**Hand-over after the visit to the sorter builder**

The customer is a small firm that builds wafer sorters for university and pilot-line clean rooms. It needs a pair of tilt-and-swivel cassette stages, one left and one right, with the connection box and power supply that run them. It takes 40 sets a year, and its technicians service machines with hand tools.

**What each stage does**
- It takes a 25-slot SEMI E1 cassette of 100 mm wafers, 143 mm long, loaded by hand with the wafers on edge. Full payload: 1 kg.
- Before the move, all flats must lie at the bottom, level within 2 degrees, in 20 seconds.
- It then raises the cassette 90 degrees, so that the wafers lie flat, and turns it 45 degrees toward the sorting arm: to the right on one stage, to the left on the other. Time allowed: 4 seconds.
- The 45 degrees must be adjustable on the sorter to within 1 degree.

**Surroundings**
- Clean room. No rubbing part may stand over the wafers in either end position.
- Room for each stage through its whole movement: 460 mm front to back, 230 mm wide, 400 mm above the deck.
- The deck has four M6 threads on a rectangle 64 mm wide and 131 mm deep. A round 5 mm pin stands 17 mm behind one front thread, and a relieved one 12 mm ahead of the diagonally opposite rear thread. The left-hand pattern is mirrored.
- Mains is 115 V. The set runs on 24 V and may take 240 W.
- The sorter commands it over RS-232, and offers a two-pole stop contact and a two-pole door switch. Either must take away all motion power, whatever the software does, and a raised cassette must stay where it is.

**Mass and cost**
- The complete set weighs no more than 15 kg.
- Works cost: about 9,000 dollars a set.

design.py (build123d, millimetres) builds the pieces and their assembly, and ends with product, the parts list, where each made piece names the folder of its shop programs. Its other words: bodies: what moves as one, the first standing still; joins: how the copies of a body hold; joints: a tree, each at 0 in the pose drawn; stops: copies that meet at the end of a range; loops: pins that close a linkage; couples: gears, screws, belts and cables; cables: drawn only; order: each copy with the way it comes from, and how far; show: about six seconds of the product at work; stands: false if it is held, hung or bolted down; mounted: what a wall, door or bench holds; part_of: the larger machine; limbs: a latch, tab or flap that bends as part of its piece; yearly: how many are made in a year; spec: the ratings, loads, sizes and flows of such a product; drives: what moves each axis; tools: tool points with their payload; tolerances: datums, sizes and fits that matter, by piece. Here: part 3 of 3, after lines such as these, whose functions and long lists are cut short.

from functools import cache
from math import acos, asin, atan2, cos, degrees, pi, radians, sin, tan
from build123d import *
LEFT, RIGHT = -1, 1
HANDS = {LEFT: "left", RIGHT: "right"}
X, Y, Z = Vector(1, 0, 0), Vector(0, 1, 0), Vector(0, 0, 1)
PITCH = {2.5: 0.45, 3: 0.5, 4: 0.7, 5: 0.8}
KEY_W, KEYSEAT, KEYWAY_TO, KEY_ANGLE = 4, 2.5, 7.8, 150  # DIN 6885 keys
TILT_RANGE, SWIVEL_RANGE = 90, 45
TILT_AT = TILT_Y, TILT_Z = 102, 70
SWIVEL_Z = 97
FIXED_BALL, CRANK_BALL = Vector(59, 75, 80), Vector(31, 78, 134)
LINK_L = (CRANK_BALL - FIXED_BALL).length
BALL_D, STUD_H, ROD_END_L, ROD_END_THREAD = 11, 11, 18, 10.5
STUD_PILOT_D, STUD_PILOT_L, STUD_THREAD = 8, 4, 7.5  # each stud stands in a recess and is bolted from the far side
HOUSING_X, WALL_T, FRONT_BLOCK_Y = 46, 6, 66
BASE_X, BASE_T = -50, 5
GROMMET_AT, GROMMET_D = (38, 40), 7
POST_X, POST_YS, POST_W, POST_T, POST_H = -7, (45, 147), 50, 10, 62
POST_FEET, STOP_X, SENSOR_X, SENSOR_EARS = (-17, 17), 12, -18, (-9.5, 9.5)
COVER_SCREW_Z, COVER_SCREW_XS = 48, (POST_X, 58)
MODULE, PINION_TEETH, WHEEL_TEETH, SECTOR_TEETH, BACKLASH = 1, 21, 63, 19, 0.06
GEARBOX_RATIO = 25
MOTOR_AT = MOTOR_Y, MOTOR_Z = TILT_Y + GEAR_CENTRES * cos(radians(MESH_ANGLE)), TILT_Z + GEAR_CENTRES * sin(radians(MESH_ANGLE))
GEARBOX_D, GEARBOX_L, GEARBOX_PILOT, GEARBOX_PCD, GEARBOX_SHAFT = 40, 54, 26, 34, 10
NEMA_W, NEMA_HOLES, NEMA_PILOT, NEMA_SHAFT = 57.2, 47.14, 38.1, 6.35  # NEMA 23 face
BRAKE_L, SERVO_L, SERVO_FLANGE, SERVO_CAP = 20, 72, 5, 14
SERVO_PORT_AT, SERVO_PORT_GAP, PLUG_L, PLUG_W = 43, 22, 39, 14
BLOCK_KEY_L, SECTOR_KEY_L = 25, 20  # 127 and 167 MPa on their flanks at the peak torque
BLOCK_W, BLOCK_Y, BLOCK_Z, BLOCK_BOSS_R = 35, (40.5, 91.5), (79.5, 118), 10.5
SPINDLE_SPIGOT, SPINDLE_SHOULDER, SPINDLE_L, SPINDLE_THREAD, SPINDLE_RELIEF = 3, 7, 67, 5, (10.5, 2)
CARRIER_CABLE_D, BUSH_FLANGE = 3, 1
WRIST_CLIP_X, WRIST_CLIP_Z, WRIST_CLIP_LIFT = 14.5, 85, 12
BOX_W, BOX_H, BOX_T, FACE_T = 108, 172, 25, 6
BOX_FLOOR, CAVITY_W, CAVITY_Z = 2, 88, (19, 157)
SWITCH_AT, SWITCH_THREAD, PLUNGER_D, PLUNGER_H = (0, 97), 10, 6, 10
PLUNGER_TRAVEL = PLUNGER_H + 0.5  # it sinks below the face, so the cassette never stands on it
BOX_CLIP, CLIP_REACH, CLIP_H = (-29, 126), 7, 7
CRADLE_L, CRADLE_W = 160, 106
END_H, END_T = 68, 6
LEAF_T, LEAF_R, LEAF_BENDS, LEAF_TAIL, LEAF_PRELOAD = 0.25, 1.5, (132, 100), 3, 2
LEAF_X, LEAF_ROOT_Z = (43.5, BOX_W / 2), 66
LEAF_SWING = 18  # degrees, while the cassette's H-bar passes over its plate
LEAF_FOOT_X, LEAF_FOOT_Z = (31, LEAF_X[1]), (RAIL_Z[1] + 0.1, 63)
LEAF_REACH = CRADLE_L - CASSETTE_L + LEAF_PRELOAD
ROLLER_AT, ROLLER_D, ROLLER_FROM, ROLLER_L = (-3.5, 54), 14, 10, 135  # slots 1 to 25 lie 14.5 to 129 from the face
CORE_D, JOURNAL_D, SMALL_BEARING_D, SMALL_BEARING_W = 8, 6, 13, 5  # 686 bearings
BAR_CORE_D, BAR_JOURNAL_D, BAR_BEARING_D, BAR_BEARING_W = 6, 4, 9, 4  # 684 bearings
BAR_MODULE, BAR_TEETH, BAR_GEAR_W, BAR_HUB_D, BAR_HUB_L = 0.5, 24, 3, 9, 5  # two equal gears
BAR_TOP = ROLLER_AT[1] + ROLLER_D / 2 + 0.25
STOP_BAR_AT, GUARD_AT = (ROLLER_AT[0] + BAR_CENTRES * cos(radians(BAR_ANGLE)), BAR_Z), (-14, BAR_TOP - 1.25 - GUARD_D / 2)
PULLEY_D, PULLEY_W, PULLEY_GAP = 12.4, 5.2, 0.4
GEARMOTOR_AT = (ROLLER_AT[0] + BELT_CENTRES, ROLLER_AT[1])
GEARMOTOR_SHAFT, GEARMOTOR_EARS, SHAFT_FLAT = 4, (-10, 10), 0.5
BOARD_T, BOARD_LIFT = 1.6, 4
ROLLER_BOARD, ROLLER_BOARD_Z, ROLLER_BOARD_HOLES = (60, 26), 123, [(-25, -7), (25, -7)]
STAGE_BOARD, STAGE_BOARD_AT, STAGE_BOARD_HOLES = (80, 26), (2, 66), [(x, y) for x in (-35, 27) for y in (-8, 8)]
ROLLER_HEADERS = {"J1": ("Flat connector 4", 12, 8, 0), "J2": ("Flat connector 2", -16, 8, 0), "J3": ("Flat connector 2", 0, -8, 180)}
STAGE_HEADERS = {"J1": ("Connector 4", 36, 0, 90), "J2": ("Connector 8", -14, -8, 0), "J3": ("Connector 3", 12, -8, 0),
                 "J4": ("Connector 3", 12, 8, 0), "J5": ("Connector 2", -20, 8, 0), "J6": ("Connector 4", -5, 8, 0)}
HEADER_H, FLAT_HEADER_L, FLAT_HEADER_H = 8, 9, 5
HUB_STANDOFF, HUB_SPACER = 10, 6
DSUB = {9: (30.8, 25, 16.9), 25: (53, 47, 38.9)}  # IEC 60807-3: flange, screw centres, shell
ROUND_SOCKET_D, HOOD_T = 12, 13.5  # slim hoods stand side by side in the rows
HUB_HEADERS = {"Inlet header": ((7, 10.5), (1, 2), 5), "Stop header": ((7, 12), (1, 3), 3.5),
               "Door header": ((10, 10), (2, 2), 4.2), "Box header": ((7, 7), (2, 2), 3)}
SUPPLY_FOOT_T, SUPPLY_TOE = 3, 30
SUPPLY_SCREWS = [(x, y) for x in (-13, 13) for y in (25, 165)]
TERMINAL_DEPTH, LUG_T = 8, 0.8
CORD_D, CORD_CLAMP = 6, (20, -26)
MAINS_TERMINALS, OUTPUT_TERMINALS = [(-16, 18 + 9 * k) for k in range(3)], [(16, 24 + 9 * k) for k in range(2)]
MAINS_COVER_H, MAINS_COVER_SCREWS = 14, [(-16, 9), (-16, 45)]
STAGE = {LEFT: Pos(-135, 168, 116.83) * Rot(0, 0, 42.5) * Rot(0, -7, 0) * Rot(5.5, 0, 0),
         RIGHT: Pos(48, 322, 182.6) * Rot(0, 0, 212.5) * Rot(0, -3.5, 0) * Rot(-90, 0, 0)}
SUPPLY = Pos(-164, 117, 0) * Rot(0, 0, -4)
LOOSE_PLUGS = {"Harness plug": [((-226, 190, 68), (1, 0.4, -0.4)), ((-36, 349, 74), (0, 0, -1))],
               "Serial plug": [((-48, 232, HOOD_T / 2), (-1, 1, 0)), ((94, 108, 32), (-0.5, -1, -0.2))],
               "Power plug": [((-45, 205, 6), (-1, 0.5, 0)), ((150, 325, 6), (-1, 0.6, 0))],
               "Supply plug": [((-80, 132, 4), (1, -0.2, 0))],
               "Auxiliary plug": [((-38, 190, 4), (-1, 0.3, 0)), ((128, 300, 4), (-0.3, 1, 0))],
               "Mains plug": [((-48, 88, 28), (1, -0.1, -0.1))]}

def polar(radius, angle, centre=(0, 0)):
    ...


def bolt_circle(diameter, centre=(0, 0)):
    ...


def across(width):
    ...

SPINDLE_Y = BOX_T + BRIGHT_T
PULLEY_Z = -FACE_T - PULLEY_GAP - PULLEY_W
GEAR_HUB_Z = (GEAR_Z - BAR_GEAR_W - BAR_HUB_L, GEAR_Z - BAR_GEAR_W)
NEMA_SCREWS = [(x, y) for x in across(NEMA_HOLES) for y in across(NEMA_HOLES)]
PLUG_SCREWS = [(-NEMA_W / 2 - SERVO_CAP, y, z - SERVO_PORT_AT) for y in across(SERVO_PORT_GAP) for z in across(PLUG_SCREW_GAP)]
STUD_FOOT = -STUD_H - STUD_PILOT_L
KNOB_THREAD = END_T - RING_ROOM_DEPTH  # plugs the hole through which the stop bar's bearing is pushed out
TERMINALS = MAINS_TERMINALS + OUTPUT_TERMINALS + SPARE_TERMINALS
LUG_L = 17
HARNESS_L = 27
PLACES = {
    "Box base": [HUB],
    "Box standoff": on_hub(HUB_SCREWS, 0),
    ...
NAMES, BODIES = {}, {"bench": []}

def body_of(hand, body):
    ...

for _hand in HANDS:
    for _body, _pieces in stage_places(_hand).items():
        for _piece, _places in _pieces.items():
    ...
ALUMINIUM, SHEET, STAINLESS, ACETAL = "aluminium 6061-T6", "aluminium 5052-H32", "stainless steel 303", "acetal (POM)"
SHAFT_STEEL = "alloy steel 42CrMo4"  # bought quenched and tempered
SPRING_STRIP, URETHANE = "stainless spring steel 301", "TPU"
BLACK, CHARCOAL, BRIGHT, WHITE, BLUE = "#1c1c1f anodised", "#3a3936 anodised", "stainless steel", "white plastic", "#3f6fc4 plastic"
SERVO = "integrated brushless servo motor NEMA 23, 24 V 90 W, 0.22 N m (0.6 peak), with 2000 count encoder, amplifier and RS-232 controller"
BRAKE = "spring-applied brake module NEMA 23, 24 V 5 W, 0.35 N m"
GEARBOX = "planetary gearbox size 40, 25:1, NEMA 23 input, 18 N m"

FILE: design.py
GEARMOTOR = "flat right-angle DC gear motor 24 V 2 W, 50:1, 0.05 N m, 60 rpm"
FLANGED_BEARING = "flanged ball bearing F6001-2RS, 12 x 28 x 8"
ROD_END = "rod end M5 with tapped 11 mm ball stud, 30 degrees of swing"
LEFT_ROD_END = f"left-hand {ROD_END}"
SWITCH = f"sprung plunger reed switch M10 x 1, 24 V 0.1 A, 0.4 N, closes after 1.5 of its {PLUNGER_TRAVEL} mm travel"
POWER_SOCKET = "upright round DC power socket, 24 V 8 A"
POWER_SUPPLY = "enclosed power supply 115 V to 24 V 10 A, fused and earthed"


def made(folder, material, finish, **more):
    return {"folder": folder, "material": material, "finish": finish, **more}


def bought(name, finish, grams=None, **more):
    return {"bought": name, "finish": finish, **({"grams": grams} if grams else {}), **more}


def thread(size, start, end, male=False, pitch=None, **more):
    return {"male": male, "d": size, "pitch": pitch or PITCH[size], "from": start, "to": end, **more}


def dsub_threads(ways):
    return [thread(3, (x, 0, HUB_SPACER), (x, 0, HUB_SPACER - 5)) for x in across(DSUB[ways][1])]


def pulley_threads(bore):
    return [thread(3, (PULLEY_D / 2, 0, PULLEY_W / 2), (bore / 2, 0, PULLEY_W / 2))]


GEARBOX_THREADS = [thread(4, (*spot, 0), (*spot, -8)) for spot in bolt_circle(GEARBOX_PCD)]
GEARBOX_THREADS += [thread(4, (*spot, -GEARBOX_L), (*spot, 10 - GEARBOX_L)) for spot in NEMA_SCREWS]
SERVO_THREADS = [thread(3, (x, y, z), (x + 8, y, z)) for x, y, z in PLUG_SCREWS]
STUD_THREADS = [thread(5, (0, 0, STUD_FOOT), (0, 0, STUD_FOOT + STUD_THREAD))]
ROD_END_SPAN = (ROD_END_L, 0, 0), (ROD_END_L - ROD_END_THREAD, 0, 0)
GEAR_THREADS = [thread(3, (BAR_HUB_D / 2, 0, sum(GEAR_HUB_Z) / 2), (BAR_JOURNAL_D / 2, 0, sum(GEAR_HUB_Z) / 2))]
SUPPLY_THREADS = [thread(3, (*spot, 0), (*spot, 7)) for spot in SUPPLY_SCREWS]
SUPPLY_THREADS += [thread(3, (x, -MAINS_COVER_H, z), (x, 7 - MAINS_COVER_H, z)) for x, z in MAINS_COVER_SCREWS]

SUPPLY_THREADS += [thread(4, (x, -TERMINAL_DEPTH, z), (x, 7 - TERMINAL_DEPTH, z)) for x, z in TERMINALS]


def spot_in(frame, point):
    return (frame * Pos(*point)).position


def way_in(frame, way):
    return spot_in(frame, way) - frame.position


def stage_spot(hand, point):
    x, y, z = point
    return spot_in(STAGE[hand], (hand * x, y, z))


def stage_way(hand, way):
    return stage_spot(hand, way) - STAGE[hand].position


def carrier_spot(hand, spot, z=0):
    return spot_in(STAGE[hand], (spot[0], -z, spot[1]))


def every(*pieces):
    return [f"{piece}-{k + 1}" for piece in pieces for k in range(len(PLACES[piece]))]


def both(listing):
    return [entry for hand in HANDS for entry in listing(hand)]


def one(hand, piece, index=0):
    return NAMES[hand, piece][index]


def joints(hand):
    side, across_stage, along_cradle = HANDS[hand], way_in(STAGE[hand], -X), way_in(STAGE[hand], -Y)

    def joint(name, kind, on, moves, at, axis, **more):
        return {"name": f"{side} {name}", "type": kind, "on": body_of(hand, on), "moves": body_of(hand, moves), "at": at, "axis": axis, **more}

    return [
        joint("tilt", "hinge", "bracket", "wrist", stage_spot(hand, (HOUSING_X, *TILT_AT)), across_stage, range=[0, TILT_RANGE]),
        joint("swivel", "hinge", "wrist", "carrier", stage_spot(hand, (0, sum(BLOCK_Y) / 2, SWIVEL_Z)), along_cradle * -hand, range=[0, SWIVEL_RANGE]),
        joint("link", "ball", "bracket", "link", stage_spot(hand, FIXED_BALL), stage_way(hand, (CRANK_BALL - FIXED_BALL) / LINK_L)),
        joint("pinion", "hinge", "bracket", "pinion", stage_spot(hand, (HOUSING_X, *MOTOR_AT)), across_stage),
        joint("rotor", "hinge", "bracket", "rotor", stage_spot(hand, (HOUSING_X - GEARBOX_L - BRAKE_L, *MOTOR_AT)), across_stage),
        joint("roller", "hinge", "carrier", "roller", carrier_spot(hand, ROLLER_AT), along_cradle),
        joint("stop bar", "hinge", "carrier", "stop bar", carrier_spot(hand, STOP_BAR_AT), along_cradle),
        joint("roller drive", "hinge", "carrier", "roller drive", carrier_spot(hand, GEARMOTOR_AT, PULLEY_Z), along_cradle),
        joint("cassette switch", "slide", "carrier", "plunger", carrier_spot(hand, SWITCH_AT), -along_cradle, range=[0, PLUNGER_TRAVEL],
              holds_by=[one(hand, "Switch body"), one(hand, "Switch plunger")]),
    ]


def loops(hand):
    return [{"between": [body_of(hand, "link"), body_of(hand, "carrier")], "type": "ball", "at": stage_spot(hand, CRANK_BALL), "axis": stage_way(hand, Y)}]


def stops(hand):
    return [{"joint": f"{HANDS[hand]} tilt", "at": angle, "between": [one(hand, "Tilt block"), one(hand, "Stop screw", k)]}
            for k, angle in enumerate((0, TILT_RANGE))]


def couples(hand):
    side = HANDS[hand]
    return [
        {"follows": f"{side} pinion", "drive": f"{side} tilt", "ratio": -WHEEL_TEETH / PINION_TEETH, "between": [one(hand, "Pinion"), one(hand, "Sector gear")]},
        {"follows": f"{side} rotor", "drive": f"{side} pinion", "ratio": GEARBOX_RATIO, "unit": True,
         "between": [one(hand, "Gearbox input"), one(hand, "Gearbox output")]},
        {"follows": f"{side} roller drive", "drive": f"{side} roller", "belt": one(hand, "Belt"),
         "between": [one(hand, "Motor pulley"), one(hand, "Roller pulley")]},
        {"follows": f"{side} stop bar", "drive": f"{side} roller", "ratio": -1, "between": [one(hand, "Roller gear", 1), one(hand, "Roller gear", 0)]},
    ]


def limbs(hand):
    """The cassette folds the spring's tongue down about its upper bend."""
    (inner, outer), pivot = LEAF_X, LEAF_T + LEAF_R
    return [{"name": f"{HANDS[hand]} cassette spring", "of": one(hand, "Cassette spring"), "range": [0, LEAF_SWING],
             "at": carrier_spot(hand, ((inner + outer) / 2, LEAF_ROOT_Z), CRADLE_L - pivot), "axis": way_in(STAGE[hand], -X),
             "box": [(inner - 0.5, LEAF_FOOT_Z[0], -LEAF_REACH - 1), (outer + 0.5, LEAF_ROOT_Z + 2 * LEAF_R, -pivot)]}]


def drives(hand):
    """Tilt: 0.22 N m x 75 x 0.75."""
    side = HANDS[hand]
    return [
        {"joint": f"{side} tilt", "by": [one(hand, "Servo case"), one(hand, "Servo rotor")], "rated": 12, "peak": 24, "speed": 30, "brake": True},
        {"joint": f"{side} roller", "by": [one(hand, "Gearmotor case"), one(hand, "Gearmotor shaft")], "rated": 0.05, "peak": 0.12, "speed": 360},
    ]


def joins(hand):
    def n(piece, index=0):
        return one(hand, piece, index)

    return [
        [n("Roller bearing outer", 1), n("Bearing strip"), "press"],  # a transition fit, shut in by end plate and roller
        [n("Bar bearing outer", 1), n("Bearing strip"), "press"],
        [n("Bar bearing inner"), n("Stop bar core"), "press"],
        [n("Roller sleeve"), n("Roller core"), "press"],
        [n("Stop bar"), n("Stop bar core"), "press"],
        *[[name, n(host), "press"] for piece, host in (("Base dowel", f"Base plate {HANDS[hand]}"), ("Box dowel", "Bright plate"), ("Face dowel", "Face plate"),
                                                       ("End dowel", "End plate"), ("Cable bush", "Spindle")) for name in NAMES[hand, piece]],
        [n("Rest button"), n("Rail", 1), "glue"],
        [n("Long label"), n("End plate"), "glue"],
        [n("Short label"), n("End plate"), "glue"],
        [n("Type label"), n("Tag plate"), "glue"],
        [n("Type label", 1), n("Platform box"), "glue"],
        # Only the headers are soldered; each is drawn as one with the plug that pulls out of it
        *[[header, n("Stage board"), "solder"] for header in stage_connectors(hand)],
        *[[header, n("Roller board"), "solder"] for header in roller_connectors(hand)],
    ]


def stage_connectors(hand):
    return [name for ways in (2, 3, 4, 8) for name in NAMES[hand, f"Connector {ways}"]]


def roller_connectors(hand):
    return NAMES[hand, "Flat connector 2"] + NAMES[hand, "Flat connector 4"]


def stage_order(hand):
    """Set screws and the screws of ball studs, drive, shaft and spindle go in with medium thread locker."""
    side = HANDS[hand]
    along, key_way = (CRANK_BALL - FIXED_BALL) / LINK_L, (0, *polar(1, KEY_ANGLE))

    def put(what, way=None, travel=40):
        """Each entry is a piece (all its copies in this stage), a piece with the numbers of some copies, or a group."""
        names = []
        for entry in what if isinstance(what, list) else [what]:
            if isinstance(entry, tuple):
                names += [one(hand, entry[0], k) for k in entry[1:]]
            else:
                names += [f"@{side} {entry[1:]}"] if entry[0] == "@" else NAMES.get((hand, entry), [entry])
        return {"put": names, "from": stage_way(hand, way), "travel": travel} if way else {"put": names}

    def group(name, *steps):
        return {"group": f"{side} {name}", "steps": list(steps)}

    def bearing(kind, k):
        return [(f"{kind} bearing inner", k), (f"{kind} bearing outer", k)]

    def post(k, *more):
        return group(f"post {k + 1}", put(("Stop post", k)), put(("Stop nut", k), Z), put(("Stop screw", k), Z), put(("End sensor", k), Z),
                     put(("Sensor screw", 2 * k, 2 * k + 1), Z), *more)

    def set_screw(piece, k=0):
        name = one(hand, piece, k)
        return {"put": [name], "from": way_in(PLACES[piece][every(piece).index(name)], Z), "travel": 70}

    steps = [
        put(f"Base plate {side}"), put("Base dowel", Z), put(f"Drive housing {side}", Z), put("Housing screw", -Z), put("Dowel", X),
        group("stage board", put("Stage board"), put(stage_connectors(hand), Z)),
        put("Stage board spacer", Z, 100), put("@stage board", Z, 100), put("Stage board screw", Z, 100),
        put("Grommet", -Z),
        group("drive", put(["Gearbox case", "Gearbox input", "Gearbox output"]), put(["Brake body", "Brake rotor"], -X),
              put(["Servo case", "Servo rotor"], -X), put("Servo screw", -X, 120), put("Servo plug", -Y), put("Plug screw", -Y), put("Pinion", X),
              set_screw("Pinion set screw")),
        put("@drive", -X, 140), put("Gearbox screw", X),
        put(bearing("Tilt", 0), X, 70), put("Tilt shaft", X, 110), put("Sector key", key_way, 15), put("Sector gear", X), put(("Shaft spacer", 1), X),
        put(("Shaft spacer", 0), -X, 140), put("Block key", key_way, 80),
        group("wrist", put("Tilt block"), put(bearing("Swivel", 0), -Y), put(("Spindle spacer", 0), Y, 80), put(f"Crank {side}", Z, 60),
              put(("Spindle spacer", 1), Y), put("Swivel wave spring", Y), put(bearing("Swivel", 1), Y),
              put("Spindle", -Y, 90), put("Locknut", Y), put("Crank set screw", X), put(("Cable bush", 0), -Y), put(("Cable bush", 1), Y),
              put("Flag", -X), put("Flag washer", -X), put("Flag screw", -X), put("Clip spacer", Y), put(("Cable clip", 1), Y), put("Wrist clip screw", Y)),
        put("@wrist", -X, 160), put("Shaft washer", -X, 100), put("Shaft screw", -X, 100),
        group("link", put("Link rod"), put("Link nut", -along), put("Left-hand link nut", along),
              put(["Rod end", "Bracket ball stud"], -along), put(["Left-hand rod end", "Crank ball stud"], along)),
        {"put": [f"@{side} link"], "path": [stage_way(hand, Y * 6), stage_way(hand, Z * 90)]}, put("Crank stud screw", -Y),
        group("side plate", put(f"Side plate {side}"), put("Wave spring", -X), put(bearing("Tilt", 1), -X)),
        put("@side plate", X), put("Side screw", X), put("Stud screw", X),
        post(0, put(("Cable clip", 0), Y), put(("Clip screw", 0), Y)), put("@post 1", -Y), post(1), put("@post 2", Y, 60), put("Post screw", -Z),
        put(f"Rear cover {side}", Y, 80), put(("Cover screw", 0, 1), Y), put(("Cover screw", 2), Z, 80),
        put("Bright plate", -Y), put("Spindle screw", -Y), put("Box dowel", -Y), put("Platform box", -Y), put("Box screw", -Y),
        put(("Cable clip", 2), -Y), put(("Clip screw", 1), -Y),
        group("cradle", put("Face plate"), put("Face dowel", -Y), put(bearing("Roller", 0), -Y), put(["Switch body", "Switch plunger"], Y),
              put("H-bar plate", -Y), put("H-bar screw", -Y), put(("Locator", 0, 1), -Y), put(("Locator screw", 0, 1), -Y),
              put("Rail", -Y), put(("Rail screw", 0, 1, 2, 3), Y), put("Rest button", Z, 140),
              group("roller", put("Roller core"), put("Roller sleeve", Y, 190)), put("@roller", -Y, 190),
              group("stop bar", put("Stop bar core"), put("Stop bar", Y, 190), put(bearing("Bar", 0), Y)), put("@stop bar", -Y, 190),
              put("Motor bridge", Y), put("Bridge screw", Y), put("Roller pulley", Y), set_screw("Pulley set screw"),
              group("gear motor", put(["Gearmotor case", "Gearmotor shaft"]), put("Motor pulley", -Y), set_screw("Pulley set screw", 1)),
              # The endless belt slips over the flanges before the motor is screwed down
              put("@gear motor", Y), {"put": NAMES[hand, "Belt"], "in_place": "wound"}, put("Gearmotor screw", Y),
              put(("Roller gear", 0), Y), set_screw("Gear set screw"), put(("Roller gear", 1), Y), set_screw("Gear set screw", 1),
              group("roller board", put("Roller board"), put(roller_connectors(hand), Y)),
              put("Roller board screw", -Y, 200), put("Roller board spacer", Y), put("@roller board", Y), put("Roller board nut", Y)),
        # The face screws go in while the cradle's end and floor are still open.
        put("@cradle", -Y), put("Face screw", -Y, 200), put("Guard rod", -Y, 190),
        group("end plate", put("End plate"), put("End dowel", Y),
              group("strip", put("Bearing strip"), put(bearing("Roller", 1), -Y), put(bearing("Bar", 1), -Y)), put("@strip", Y), put("Strip screw", Y),
              put("Cassette spring", Y), put(("Locator", 2, 3), Y), put(("Locator screw", 2, 3), Y),
              put("Tag plate", -Y), put("Tag screw", -Y), put(["Long label", "Short label", ("Type label", 0)], -Y)),
        put("@end plate", -Y), put(("Rail screw", 4, 5, 6, 7), -Y), put(["Thumb screw", "Corner thumb screw"], -Y),
        put("Cradle floor", -Z), put("Floor screw", -Z),
        put(("Type label", 1), Z),
    ]
    return [group("stage", *steps), {"put": [f"@{side} stage"], "from": Z, "travel": 400}]


def from_above(*pieces):
    return {"put": every(*pieces), "from": Z, "travel": 40}


HUB_SOCKETS = "Stage socket", "Host socket", "Host IO socket", "Power socket", *HUB_HEADERS
BENCH_ORDER = [
    {"group": "supply", "steps": [
        {"put": every("Supply case", "Supply cover")},
        {"put": every("Supply foot"), "from": -Z, "travel": 20},
        {"put": every("Supply screw"), "from": -Z, "travel": 20},
        from_above("Cord clamp"), from_above("Cord clamp screw"),
        {"put": every("Crimp lug"), "from": way_in(SUPPLY, -Y), "travel": 40},
        *[{"put": every(piece), "from": way_in(SUPPLY, -Y), "travel": 40} for piece in ("Terminal screw", "Mains cover", "Mains cover screw")]]},
    {"put": ["@supply"]},
    {"group": "connection box", "steps": [
        {"put": every("Box base")},
        {"put": every("Box standoff"), "from": -Z, "travel": 20},
        {"group": "connection board", "steps": [{"put": every("Connection board")}, from_above(*HUB_SOCKETS, "Power socket sleeve")]},
        {"put": ["@connection board"], "from": Z, "travel": 40},
        from_above("Lid spacer"),
        {"group": "lid", "steps": [
            {"put": every("Box lid")},
            {"put": every("Blanking strip"), "from": -Z, "travel": 30},
            from_above("Blanking screw"),
            {"put": every("Blanking nut"), "from": -Z, "travel": 30}]},
        {"put": ["@lid"], "from": Z, "travel": 40},
        from_above("Lid screw"), from_above("Jack post")]},
    {"put": ["@connection box"], "from": Z, "travel": 120},
    {"put": every(*LOOSE_PLUGS), "from": Z, "travel": 150},
]

# Rails
#   115 V mains, 3 A: mains plug and cord to the supply's L, N and earth terminals.
#   The host's stop contact (J2) and door switch (J3) have two poles each and lie in series: either cuts both of the next rails,
#   so that the servos lose their torque, the brakes close and the rollers stand, whatever the programs and transistors do.
#   24 V motor rail, 8 A: J1, J2, J3, clamp diode, one 4 A fuse and round socket a stage.
#   24 V auxiliary rail: J1, J2, 1.5 A fuse, J3, box header, auxiliary plug and cable, harness plug, pigtail, stage board J1.
#   5 V, 0.03 A: regulator U1 on each stage board, for the end sensors and the pull-ups of the servo's inputs (I/O cable, J2).
# Loads and signals of each stage
#   Servo with encoder and amplifier, 3.8 A at its current limit: power cable and RS-232 cable, both on its 7W2 plug.
#   Brake, 0.2 A: switched by Q1 on the stage board from a servo output; brake lead on J5.
#   End sensors (the front one is home): leads on J3 and J4, to two position inputs of the servo; they don't halt its travel.
#   Roller motor, 0.1 A: switched by Q2 on the stage board; carrier cable from J6, fuse on the roller board, motor lead on its J2.
#   Cassette switch: lead on the roller board's J3, carrier cable, servo input.
#   Arm interlock: host I/O socket, auxiliary cable, pigtail, servo input.
# The carrier cable, four high-flex cores, goes through the spindle's two bushes before its contacts are clicked into the plug.
# Between the clips on post and tilt block it bends in a free loop of about 25 mm radius; between tilt block and box it only twists.
GREY, DARK = "#c2beb6 plastic", "black rubber"


def cable(diameter, finish, *points):
    return {"d": diameter, "finish": finish, "through": list(points)}


def loose(point, way):
    return ["bench", Vector(point), Vector(way).normalized()]


def fixed(hand, point, way, body="bracket"):
    return [body_of(hand, body), stage_spot(hand, point), stage_way(hand, way).normalized()]


def plug_end(piece, index=0):
    return loose(*LOOSE_PLUGS[piece][index])


SERVO_PLUG_X = HOUSING_X - GEARBOX_L - BRAKE_L - SERVO_PORT_AT
SERVO_PLUG_Y = MOTOR_Y - NEMA_W / 2 - SERVO_CAP - PLUG_W / 2


def stage_cables(hand):
    def at(point, way, body="bracket"):
        return fixed(hand, point, way, body)

    def in_box(x, z, depth, way):
        return at((hand * x, depth, z), (hand * way[0], way[2], way[1]), "carrier")

    def header(reference, rise=0, way=-Z, aside=(0, 0)):
        _, x, y, _ = STAGE_HEADERS[reference]
        return at((STAGE_BOARD_AT[0] + x + aside[0], STAGE_BOARD_AT[1] + hand * y + aside[1], BOARD_LIFT + BOARD_T + HEADER_H + rise), way)

    def flat_header(reference, pin=0):
        _, x, y, turn = ROLLER_HEADERS[reference]
        out = -1 if turn else 1
        return in_box(pin - x, ROLLER_BOARD_Z + y + out * FLAT_HEADER_L / 2, FACE_T + BOARD_LIFT + BOARD_T + FLAT_HEADER_H / 2, (0, -out, 0))

    def in_post_clip(rise):
        return at((POST_X - CLIP_REACH, POST_YS[0] + POST_T / 2 + CLIP_H, COVER_SCREW_Z + rise), Z)

    def in_wrist_clip(aside):
        return at((aside - WRIST_CLIP_X, BLOCK_Y[1] + WRIST_CLIP_LIFT + CLIP_H, WRIST_CLIP_Z + CLIP_REACH), X, "wrist")

    clip_x, clip_depth = BOX_CLIP[0] - CLIP_REACH, BOX_T - BOX_FLOOR - CLIP_H
    sensor_x, sensor_z = SENSOR_X - 4, POST_H + 5
    cores = (-1, "red plastic"), (1, DARK)
    pigtail = {LEFT: [loose((-205, 176, 94), (-1, 0.3, 0)), loose((-228, 184, 96), (-1, 0.2, 0)), loose((-243, 186, 83), -Z)],
               RIGHT: [loose((-12, 325, 134), (-1, 1, -0.7)), loose((-36, 349, 84), -Z)]}[hand]
    return [
        cable(4, "#6b5636 plastic", header("J1", 0, Z), header("J1", 13, -Y, (0, -13)), at((*GROMMET_AT, 13), -Z),  # pigtail
              at((*GROMMET_AT, -BASE_T - 2), -Z), *pigtail, plug_end("Harness plug", hand == RIGHT)),
        cable(4.5, DARK, at((SERVO_PLUG_X + PLUG_L / 2, SERVO_PLUG_Y, MOTOR_Z + SERVO_PORT_GAP / 2), X), header("J2", 6), header("J2")),  # I/O cable
        *[cable(1.3, colour, at((HOUSING_X - GEARBOX_L - BRAKE_L / 2 + pin, MOTOR_Y - NEMA_W / 2, 24), -Y), header("J5", aside=(pin, 0)))  # brake leads
          for pin, colour in cores],
        cable(2, DARK, at((sensor_x, POST_YS[0] + 3.2, sensor_z), Y), at((sensor_x, 66, 58), -Z), at((-4, 66, 44), (1, 0, -0.3)),  # home sensor lead
              header("J3", 8), header("J3")),
        cable(2, DARK, at((sensor_x, POST_YS[1] - 3.2, sensor_z), -Y), at((-12, 134, 61), X), at((2, 134, 60), X),  # upright sensor lead
              at((11, 122, 52.5), -Y), at((11, 92, 52.5), -Y), header("J4", 8), header("J4")),
        cable(CARRIER_CABLE_D, DARK, header("J6", 0, Z), in_post_clip(-4), in_post_clip(4), at((-44, 57, 82), -X),  # carrier cable
              at((-74, 84, 82), Y), in_wrist_clip(-28), in_wrist_clip(4), at((0, SPINDLE_Y + SPINDLE_L + BUSH_FLANGE, SWIVEL_Z), -Y, "wrist"),
              in_box(0, SWIVEL_Z, 29.5, (0, 0, -1)), in_box(-9, SWIVEL_Z, 20.5, (-1, 0, 0)), in_box(clip_x + 13, SWIVEL_Z, 18.5, (-1, 0, -0.2)),
              in_box(clip_x, SWIVEL_Z + 13, clip_depth, (0, 1, 0)), in_box(clip_x, 140, clip_depth, (0, 1, 0)), in_box(-24.5, 153, 15, (1, 0, 0)),
              flat_header("J1")),
        *[cable(1.3, colour, in_box(GEARMOTOR_AT[0] + pin, GEARMOTOR_AT[1] + 41, 17, (0, 1, 0)), in_box(36 + pin, 120, 16, (0, 1, 0)),  # roller motor leads
                in_box(36 + pin, 138, 15, (0, 1, 0)), in_box(26, 148 + pin, 14, (-1, 0, 0)), flat_header("J2", -pin)) for pin, colour in cores],
        *[cable(1.3, colour, in_box(SWITCH_AT[0] + pin, SWITCH_AT[1] + 6, FACE_T + 6, (0, 1, 0.3)), flat_header("J3", pin))  # cassette switch leads
          for pin, colour in cores],
    ]


def hank(start, end, radius, turns, diameter=4.5, waist=3):
    """Cable wound to and fro between two points, two turns to a layer, and drawn in at the middle."""
    start, end, points = Vector(start), Vector(end), []
    along = (end - start).normalized()
    aside = Z.cross(along).normalized()
    for turn in range(turns):
        wider, lift = diameter * (turn % 2), Z * diameter * (turn // 2)
        r, stagger = radius + wider, along * (radius + 5 * (turn // 2))
        near, middle, far = start + stagger + lift, (start + end) / 2 + lift, end - stagger + lift
        points += [loose(near - along * r, aside)] if turn else []
        points += [loose(near + aside * r, along), loose(middle + aside * (waist + wider), along), loose(far + aside * r, along), loose(far + along * r, -aside),
                   loose(far - aside * r, -along), loose(middle - aside * (waist + wider), -along), loose(near - aside * r, -along)]
    return points


def tie(middle, along, radius):
    """A band round the waist of a hank."""
    aside = Z.cross(Vector(along)).normalized()
    spokes = [aside, Z, -aside, -Z, aside, Z]
    return cable(2.5, WHITE, *[loose(Vector(middle) + spoke * radius, onward) for spoke, onward in zip(spokes, spokes[1:])])


def bench_cables():
    def from_servo(hand, aside):
        return fixed(hand, (SERVO_PLUG_X - 11 + aside, SERVO_PLUG_Y, MOTOR_Z - (SERVO_PORT_GAP + PLUG_W) / 2), -Z)

    def from_lug(spot):
        return loose(spot_in(SUPPLY, (spot[0] + LUG_L, -TERMINAL_DEPTH - 2, SUPPLY_FOOT_T + spot[1])), way_in(SUPPLY, (1, -1, 0)))

    def from_harness(index):
        place = PLACES["Harness plug"][index]
        return loose(spot_in(place, X * HARNESS_L), way_in(place, X))

    def in_clamp(x):
        return loose(spot_in(PLACES["Cord clamp"][0], (-CLIP_REACH, x, CLIP_H)), way_in(SUPPLY, X))

    cord, lead = in_clamp(-7), loose((-112, 116, 12), (1, 1, -0.7))
    markers = [[loose(end, Vector(ends[1]) - Vector(ends[0])) for end in ends] for ends in (((-125, 100, 15), (-108, 101, 17)), ((-82, 97, 16), (-66, 96, 16)))]
    return [
        cable(4.5, GREY, from_servo(LEFT, 3), loose((-116, 268, 60), -Z), loose((-70, 272, 3), X), loose((-25, 255, 8), (1, -1, 0)),  # RS-232, left
              *hank((-4, 208, 14), (68, 88, 3), 16, 6), plug_end("Serial plug", 0)),
        cable(5, "#3b3b3b plastic", from_servo(LEFT, -3), loose((-110, 274, 60), -Z), loose((-65, 265, 3), X), loose((-22, 240, 4), (1, -1, 0)),  # motor power, left
              *hank((-8, 192, 3), (20, 108, 3), 17, 4, 5, 15), plug_end("Power plug", 0)),
        cable(4.5, GREY, from_servo(RIGHT, 3), loose((108, 385, 80), -Z), loose((140, 392, 8), X), loose((176, 345, 6), -Y),  # RS-232, right
              loose((152, 262, 30), -Y), loose((166, 166, 22), -Y),
              *hank((158, 160, 22), (32, 188, 58), 15, 6), loose((166, 136, 8), -Y),
              *hank((160, 140, 3), (62, 112, 3), 34, 2, waist=34), loose((146, 160, 22), (0.3, -1, 0.4)), loose((116, 132, 36), (-1, -0.5, 0)),
              plug_end("Serial plug", 1)),
        cable(5, GREY, from_servo(RIGHT, -3), loose((113, 392, 80), -Z), loose((146, 400, 3), X), loose((186, 345, 5), -Y),  # motor power, right
              *hank((176, 292, 22), (124, 56, 3), 16, 5, 5), plug_end("Power plug", 1)),
        cable(4.5, GREY, from_harness(0), loose((-193, 217, 41), (0, 1, -1)), loose((-190, 290, 3), Y), loose((-150, 335, 3), X),  # auxiliary, left
              loose((-62, 282, 9), (1, -1, 0)), loose((-28, 224, 26), (0.5, -1, 0.3)), loose((4, 194, 34), (1, -0.3, 0)),
              *hank((18, 188, 38), (120, 125, 6), 19, 6), loose((-14, 180, 22), (-1, 0.4, -1)), plug_end("Auxiliary plug", 0)),
        cable(4.5, GREY, from_harness(1), loose((0, 380, 3), X), loose((132, 384, 3), X), loose((168, 345, 10), -Y),  # auxiliary, right
              *hank((112, 255, 52), (150, 172, 20), 15, 4), loose((116, 272, 24), (0.5, 1, -1.2)), plug_end("Auxiliary plug", 1)),
        *[cable(2, colour, from_lug(spot), cord) for spot, colour in zip(MAINS_TERMINALS, (DARK, "white plastic", "green plastic"))],
        cable(CORD_D, "#6a6866 plastic", cord, in_clamp(5), *markers[0], *markers[1], loose((-28, 110, 12), X), loose((-6, 89, 6), -Y),  # mains cord
              *hank((-6, 90, 3), (-136, 72, 3), 20, 3, CORD_D)[:-3], loose((-112, 96, 22), X), plug_end("Mains plug")),
        *[cable(CORD_D + 1, WHITE, *ends) for ends in markers],  # marker sleeves
        *[cable(2.2, DARK, from_lug(spot), lead) for spot in OUTPUT_TERMINALS],
        cable(5, DARK, lead, plug_end("Supply plug")),  # output lead
        tie((32, 148, 14), (3, -5, 0), 12), tie((95, 174, 44), (-9, 2, 0), 12), tie((69, 156, 26), (-5, 3, 0), 12), tie((150, 174, 17), (-2, -9, 0), 13),
        tie((-61, 85, 16), X, 15),
    ]


product = {
    "name": "Pair of tilt-and-swivel cassette stages for a 100 mm wafer sorter",
    "yearly": 40,
    "part_of": "wafer sorter",
    "pieces": {
        "Base plate left": made("base_plate_left", ALUMINIUM, BLACK),
        "Base plate right": made("base_plate_right", ALUMINIUM, BLACK),
        "Drive housing left": made("drive_housing_left", ALUMINIUM, BLACK),
        "Drive housing right": made("drive_housing_right", ALUMINIUM, BLACK),
        "Side plate left": made("side_plate_left", ALUMINIUM, BLACK),
        "Side plate right": made("side_plate_right", ALUMINIUM, BLACK),
        "Crank left": made("crank_left", ALUMINIUM, BLACK),
        "Crank right": made("crank_right", ALUMINIUM, BLACK),
        "Rear cover left": made("rear_cover_left", SHEET, BLACK),
        "Rear cover right": made("rear_cover_right", SHEET, BLACK),
        "Stop post": made("stop_post", ALUMINIUM, BLACK, threads=[thread(5, (STOP_X - POST_X, POST_H, 0), (STOP_X - POST_X, POST_H - 15, 0))]),
        "Tilt block": made("tilt_block", ALUMINIUM, BLACK),
        "Platform box": made("platform_box", ALUMINIUM, BLACK),
        "Face plate": made("face_plate", ALUMINIUM, BLACK),
        "H-bar plate": made("h_bar_plate", ALUMINIUM, BLACK),
        "Rail": made("rail", ALUMINIUM, BLACK),
        "End plate": made("end_plate", ALUMINIUM, BLACK),
        "Tag plate": made("tag_plate", ALUMINIUM, BLACK),
        "Motor bridge": made("motor_bridge", ALUMINIUM, BLACK),
        "Cradle floor": made("cradle_floor", SHEET, BLACK),
        "Bright plate": made("bright_plate", ALUMINIUM, "aluminium"),
        "Bearing strip": made("bearing_strip", ALUMINIUM, "aluminium"),
        "Shaft spacer": made("shaft_spacer", STAINLESS, BRIGHT),
        "Link rod": made("link_rod", STAINLESS, BRIGHT),
        "Guard rod": made("guard_rod", STAINLESS, BRIGHT),
        "Tilt shaft": made("tilt_shaft", SHAFT_STEEL, "blackened steel"),
        "Spindle": made("spindle", SHAFT_STEEL, "blackened steel"),
        "Spindle spacer": made("spindle_spacer", STAINLESS, BRIGHT),
        "Roller core": made("roller_core", STAINLESS, "blackened steel"),
        "Flag": made("flag", "stainless steel 304", BRIGHT),
        "Sector gear": made("sector_gear", "steel C45", "blackened steel"),
        "Pinion": made("pinion", "steel C45", "blackened steel"),
        "Locator": made("locator", ACETAL, WHITE),
        "Roller sleeve": made("roller_sleeve", URETHANE, WHITE),
        "Stop bar": made("stop_bar", ACETAL, "#cfcabb plastic"),
        "Stop bar core": made("stop_bar_core", STAINLESS, BRIGHT),
        "Cassette spring": made("cassette_spring", SPRING_STRIP, "blackened steel", flexible=True),
        "Roller board": made("roller_board", "FR4", "black plastic"),
        "Stage board": made("stage_board", "FR4", "black plastic"),
        "Connection board": made("connection_board", "FR4", "black plastic"),
        "Box lid": made("box_lid", SHEET, CHARCOAL),
        "Box base": made("box_base", SHEET, CHARCOAL),
        "Blanking strip": made("blanking_strip", SHEET, CHARCOAL),
        "Supply foot": made("supply_foot", ALUMINIUM, BLACK),
        "Housing screw": bought("ISO10642 M4x12", BRIGHT),
        "Post screw": bought("ISO10642 M4x12", BRIGHT),
        "Side screw": bought("ISO4762 M4x16", BRIGHT),
        "Stud screw": bought("ISO10642 M5x12", "blackened steel"),
        "Crank stud screw": bought("ISO10642 M5x14", "blackened steel"),
        "Cover screw": bought("ISO7380 M3x6", BRIGHT),
        "Sensor screw": bought("ISO4762 M3x8", BRIGHT),
        "Gearbox screw": bought("ISO4762 M4x12", BRIGHT),
        "Servo screw": bought("ISO4762 M4x35", BRIGHT),
        "Plug screw": bought("ISO4762 M3x20", BRIGHT),
        "Stage board screw": bought("ISO7380 M3x10", BRIGHT),
        "Clip screw": bought("ISO7380 M3x10", BRIGHT),
        "Wrist clip screw": bought("ISO7380 M3x20", BRIGHT),
        "Pinion set screw": bought("ISO4026 M4x4", "blackened steel"),
        "Shaft screw": bought("ISO4762 M4x8", BRIGHT),
        "Flag screw": bought("ISO7380 M3x6", BRIGHT),
        "Flag washer": bought("ISO7089 M3", BRIGHT),
        "Crank set screw": bought("ISO4026 M6x6", BRIGHT),
        "Spindle screw": bought("ISO10642 M4x12", BRIGHT),
        "Box screw": bought("ISO7380 M4x8", BRIGHT),
        "Face screw": bought("ISO10642 M3x12", "blackened steel"),
        "H-bar screw": bought("ISO10642 M3x8", BRIGHT),
        "Locator screw": bought("ISO4762 M3x12", BRIGHT),
        "Rail screw": bought("ISO10642 M4x16", "blackened steel"),
        "Floor screw": bought("ISO7380 M3x8", "blackened steel"),
        "Strip screw": bought("ISO7380 M3x10", "blackened steel"),
        "Tag screw": bought("ISO10642 M3x8", "blackened steel"),
        "Bridge screw": bought("ISO4762 M3x10", "blackened steel"),
        "Gearmotor screw": bought("ISO4762 M2.5x6", BRIGHT),
        "Roller board screw": bought("ISO10642 M3x16", BRIGHT),
        "Pulley set screw": bought("ISO4026 M3x3", "blackened steel"),
        "Gear set screw": bought("ISO4026 M3x3", "blackened steel"),
        "Cord clamp screw": bought("ISO7380 M3x5", BRIGHT),
        "Lid screw": bought("ISO7380 M3x16", BRIGHT),
        "Blanking screw": bought("ISO7380 M3x6", BRIGHT),
        "Supply screw": bought("ISO10642 M3x8", BRIGHT),
        "Terminal screw": bought("ISO7380 M4x6", BRIGHT),
        "Stop screw": bought("ISO4017 M5x25", BRIGHT),
        "Stop nut": bought("ISO4032 M5", BRIGHT),
        "Link nut": bought("ISO4035 M5", BRIGHT),
        "Left-hand link nut": bought("thin hexagon nut M5, left-hand", BRIGHT, 0.7, threads=[thread(5, (0, 0, 0), (0, 0, 2.5), left=True)]),
        "Roller board nut": bought("ISO10511 M3", BRIGHT),
        "Blanking nut": bought("ISO4032 M3", BRIGHT),
        "Dowel": bought("ISO2338 4x12", BRIGHT),
        "Base dowel": bought("ISO2338 4x12", BRIGHT),
        "Box dowel": bought("ISO2338 4x12", BRIGHT),
        "Face dowel": bought("ISO2338 3x16", BRIGHT),
        "End dowel": bought("ISO2338 3x10", "blackened steel"),
        "Box standoff": bought("STANDOFF M3x10", BRIGHT),
        "Tilt bearing inner": bought("BEARING 6001", "steel"),
        "Tilt bearing outer": bought("BEARING 6001", "steel"),
        "Swivel bearing inner": bought(FLANGED_BEARING, "steel", 7),
        "Swivel bearing outer": bought(FLANGED_BEARING, "steel", 17),
        "Roller bearing inner": bought("BEARING 686", "steel"),
        "Roller bearing outer": bought("BEARING 686", "blackened steel"),
        "Bar bearing inner": bought("BEARING 684", "steel"),
        "Bar bearing outer": bought("BEARING 684", "steel"),
        "Wave spring": bought("wave spring washer 21 x 27.5 x 0.3 for a 6001 bearing, free height 2", "steel", 1, flexible=True),
        "Swivel wave spring": bought("wave spring washer 28.2 x 31 x 0.3, free height 2.5, 40 N as fitted", "steel", 0.5, flexible=True),
        "Block key": bought(f"parallel key DIN 6885 A {KEY_W} x {KEY_W} x {BLOCK_KEY_L}", "steel", 3),
        "Sector key": bought(f"parallel key DIN 6885 A {KEY_W} x {KEY_W} x {SECTOR_KEY_L}", "steel", 2.4),
        "Shaft washer": bought("wide washer 4.3 x 16 x 1.5", BRIGHT, 2),
        "Locknut": bought("self-locking bearing nut KM1, M12 x 1", "steel", 7, threads=[thread(12, (0, 0, 0), (0, 0, 4), pitch=1)]),
        "Servo case": bought(SERVO, BLACK, 620, threads=SERVO_THREADS),
        "Servo rotor": bought(SERVO, "steel", 180),
        "Servo plug": bought("angled D-sub plug, shell A (7W2 for power and RS-232, 15 ways for I/O)", "dark grey plastic", 20),
        "Brake body": bought(BRAKE, BLACK, 190),
        "Brake rotor": bought(BRAKE, "steel", 40),
        "Gearbox case": bought(GEARBOX, BLACK, 270, threads=GEARBOX_THREADS),
        "Gearbox input": bought(GEARBOX, "steel", 80),
        "Gearbox output": bought(GEARBOX, "steel", 110),
        "Bracket ball stud": bought(ROD_END, BRIGHT, 9, threads=STUD_THREADS),
        "Crank ball stud": bought(LEFT_ROD_END, BRIGHT, 9, threads=STUD_THREADS),
        "Rod end": bought(ROD_END, BRIGHT, 8, threads=[thread(5, *ROD_END_SPAN)]),
        "Left-hand rod end": bought(LEFT_ROD_END, BRIGHT, 8, threads=[thread(5, *ROD_END_SPAN, left=True)]),
        "End sensor": bought("slotted optical sensor 5 V, logic output, 3 mm gap, with lead", "black plastic", 3),
        "Gearmotor case": bought(GEARMOTOR, "zinc steel", 22),
        "Gearmotor shaft": bought(GEARMOTOR, "steel", 3),
        "Roller pulley": bought("toothed pulley MXL 20 teeth, 6 mm bore", "aluminium", 2, threads=pulley_threads(JOURNAL_D)),
        "Motor pulley": bought("toothed pulley MXL 20 teeth, 4 mm bore", "aluminium", 2, threads=pulley_threads(GEARMOTOR_SHAFT)),
        "Roller gear": bought("spur gear module 0.5, 24 teeth, acetal on a brass hub, 4 mm bore", WHITE, 2.5, threads=GEAR_THREADS),
        "Belt": bought("toothed belt MXL 50 teeth, 3.2 wide", "black rubber", 1, material="rubber"),
        "Switch body": bought(SWITCH, "black plastic", 5, threads=[thread(SWITCH_THREAD, (0, 0, -FACE_T), (0, 0, 0), True, 1)]),
        "Switch plunger": bought(SWITCH, WHITE, 1),
        "Corner thumb screw": bought("nylon thumb screw M4 x 6", WHITE, 1, material="PA6", threads=[thread(4, (0, 0, 0), (0, 0, -END_T), True)]),
        "Thumb screw": bought(f"nylon thumb screw M4 x {KNOB_THREAD}", WHITE, 1, material="PA6", threads=[thread(4, (0, 0, 0), (0, 0, -KNOB_THREAD), True)]),
        "Rest button": bought("self-adhesive bumper 5 x 2", WHITE, 0.1),
        "Long label": bought("self-adhesive polyester label 72 x 14", WHITE, 0.2),
        "Short label": bought("self-adhesive polyester label 38 x 13", "light grey plastic", 0.1),
        "Type label": bought("self-adhesive polyester label 28 x 16", WHITE, 0.1),
        "Cable clip": bought(f"nylon cable clamp for {CARRIER_CABLE_D} mm cable", WHITE, 0.6),
        "Clip spacer": bought("nylon spacer 3.2 x 6 x 12", WHITE, 0.3),
        "Cable bush": bought("nylon cable bush for a 6 mm hole, 4 mm bore", "black plastic", 0.1, material="PA6"),
        "Stage board spacer": bought("nylon spacer 3.2 x 6 x 4", WHITE, 0.1),
        "Roller board spacer": bought("nylon spacer 3.2 x 6 x 4", WHITE, 0.1),
        "Lid spacer": bought("nylon spacer 3.2 x 6 x 6", WHITE, 0.2),
        "Connector 2": bought("JST PH upright header with keyed plug, 2 ways, 2 A", WHITE, 0.5),
        "Connector 3": bought("JST PH upright header with keyed plug, 3 ways, 2 A", WHITE, 0.5),
        "Connector 4": bought("JST PH upright header with keyed plug, 4 ways, 2 A", WHITE, 0.5),
        "Connector 8": bought("JST PH upright header with keyed plug, 8 ways, 2 A", WHITE, 0.5),
        "Flat connector 2": bought("JST PH side-entry header with keyed plug, 2 ways, 2 A", WHITE, 0.5),
        "Flat connector 4": bought("JST PH side-entry header with keyed plug, 4 ways, 2 A", WHITE, 0.5),
        "Stage socket": bought("D-sub board socket, 9 ways, blue", BLUE, 7, threads=dsub_threads(9)),
        "Host socket": bought("D-sub board socket, 9 ways, black", "black plastic", 7, threads=dsub_threads(9)),
        "Host IO socket": bought("D-sub board socket, 25 ways, black", "black plastic", 13, threads=dsub_threads(25)),
        "Jack post": bought("D-sub jack post M3", "brass", 0.8, threads=[thread(3, (0, 0, 0), (0, 0, -5.5), True)]),
        "Power socket": bought(POWER_SOCKET, BLUE, 3),
        "Power socket sleeve": bought(POWER_SOCKET, BRIGHT, 3),
        "Box header": bought("keyed board header, 2 x 2 ways, 3 mm pitch, 5 A a pin", WHITE, 1),
        "Inlet header": bought("keyed board header, 2 ways, 5 mm pitch, 12 A a pin", WHITE, 1.5),
        "Stop header": bought("keyed board header, 3 ways, 3.5 mm pitch, 10 A a pin", WHITE, 1.5),
        "Door header": bought("keyed board header, 2 x 2 ways, 4.2 mm pitch, 9 A a pin", WHITE, 1.5),
        "Supply case": bought(POWER_SUPPLY, BLACK, 950, threads=SUPPLY_THREADS),
        "Supply cover": bought(POWER_SUPPLY, "aluminium", 50),
        "Cord clamp": bought("nylon cable clamp for 6 mm cord", "black plastic", 0.8),
        "Mains cover": bought("clear polycarbonate cover for a 3-way barrier strip", "clear", 1),
        "Mains cover screw": bought("ISO7380 M3x6", "blackened steel"),
        "Crimp lug": bought("insulated ring crimp terminal M4, red", "#c0283c plastic", 1),
        "Grommet": bought("strain-relief rubber grommet for a 7 mm hole and 4 mm cable", "black rubber", 0.5, material="rubber"),
        "Harness plug": bought("keyed in-line plug and socket, 4 ways, 5 A", "#d9c27a plastic", 4),
        "Serial plug": bought(f"D-sub cable plug with slim metal hood, {HOOD_T} thick, 9 ways", "chrome", 20),
        "Power plug": bought("round DC power plug, 24 V 8 A", "black plastic", 7),
        "Supply plug": bought("keyed cable plug, 2 ways, 5 mm pitch, 12 A a pin", "black plastic", 2),
        "Auxiliary plug": bought("keyed cable plug, 2 x 2 ways, 3 mm pitch, 5 A a pin", "black plastic", 1),
        "Mains plug": bought("moulded mains plug NEMA 5-15P, earthed", "black plastic", 25),
    },
    "bodies": BODIES,
    "joins": [
        *both(joins),
        *[[standoff, "Box base-1", "press"] for standoff in every("Box standoff")],  # self-clinching
        *[[socket, "Connection board-1", "solder"] for socket in every(*HUB_SOCKETS)],
    ],
    "joints": both(joints),
    "loops": both(loops),
    "stops": both(stops),
    "couples": both(couples),
    "limbs": both(limbs),
    "drives": both(drives),
    "tolerances": {"together": [[f"Base plate {side}", f"Drive housing {side}"] for side in HANDS.values()]},
    "tools": [{"on": one(hand, "Face plate"), "at": carrier_spot(hand, (0, BAR_TOP + 50), CRADLE_L / 2), "payload_kg": 1} for hand in HANDS],
    "cables": [*both(stage_cables), *bench_cables()],
    "order": BENCH_ORDER + stage_order(RIGHT) + stage_order(LEFT),
    "show": [
        {"move": {"left roller": 360, "right roller": 360}, "seconds": 1, "steady": True},
        {"move": {"left tilt": TILT_RANGE, "right tilt": TILT_RANGE / 3}, "seconds": 3},
        {"move": {"left tilt": 0, "right tilt": 0}, "seconds": 3},
    ],
    "stands": False,
    "mounted": ["Base plate right-1", "Box base-1", "Supply foot-1"],
    "spec": {"grams": 12500, "volts": 24, "watts": 240},
}
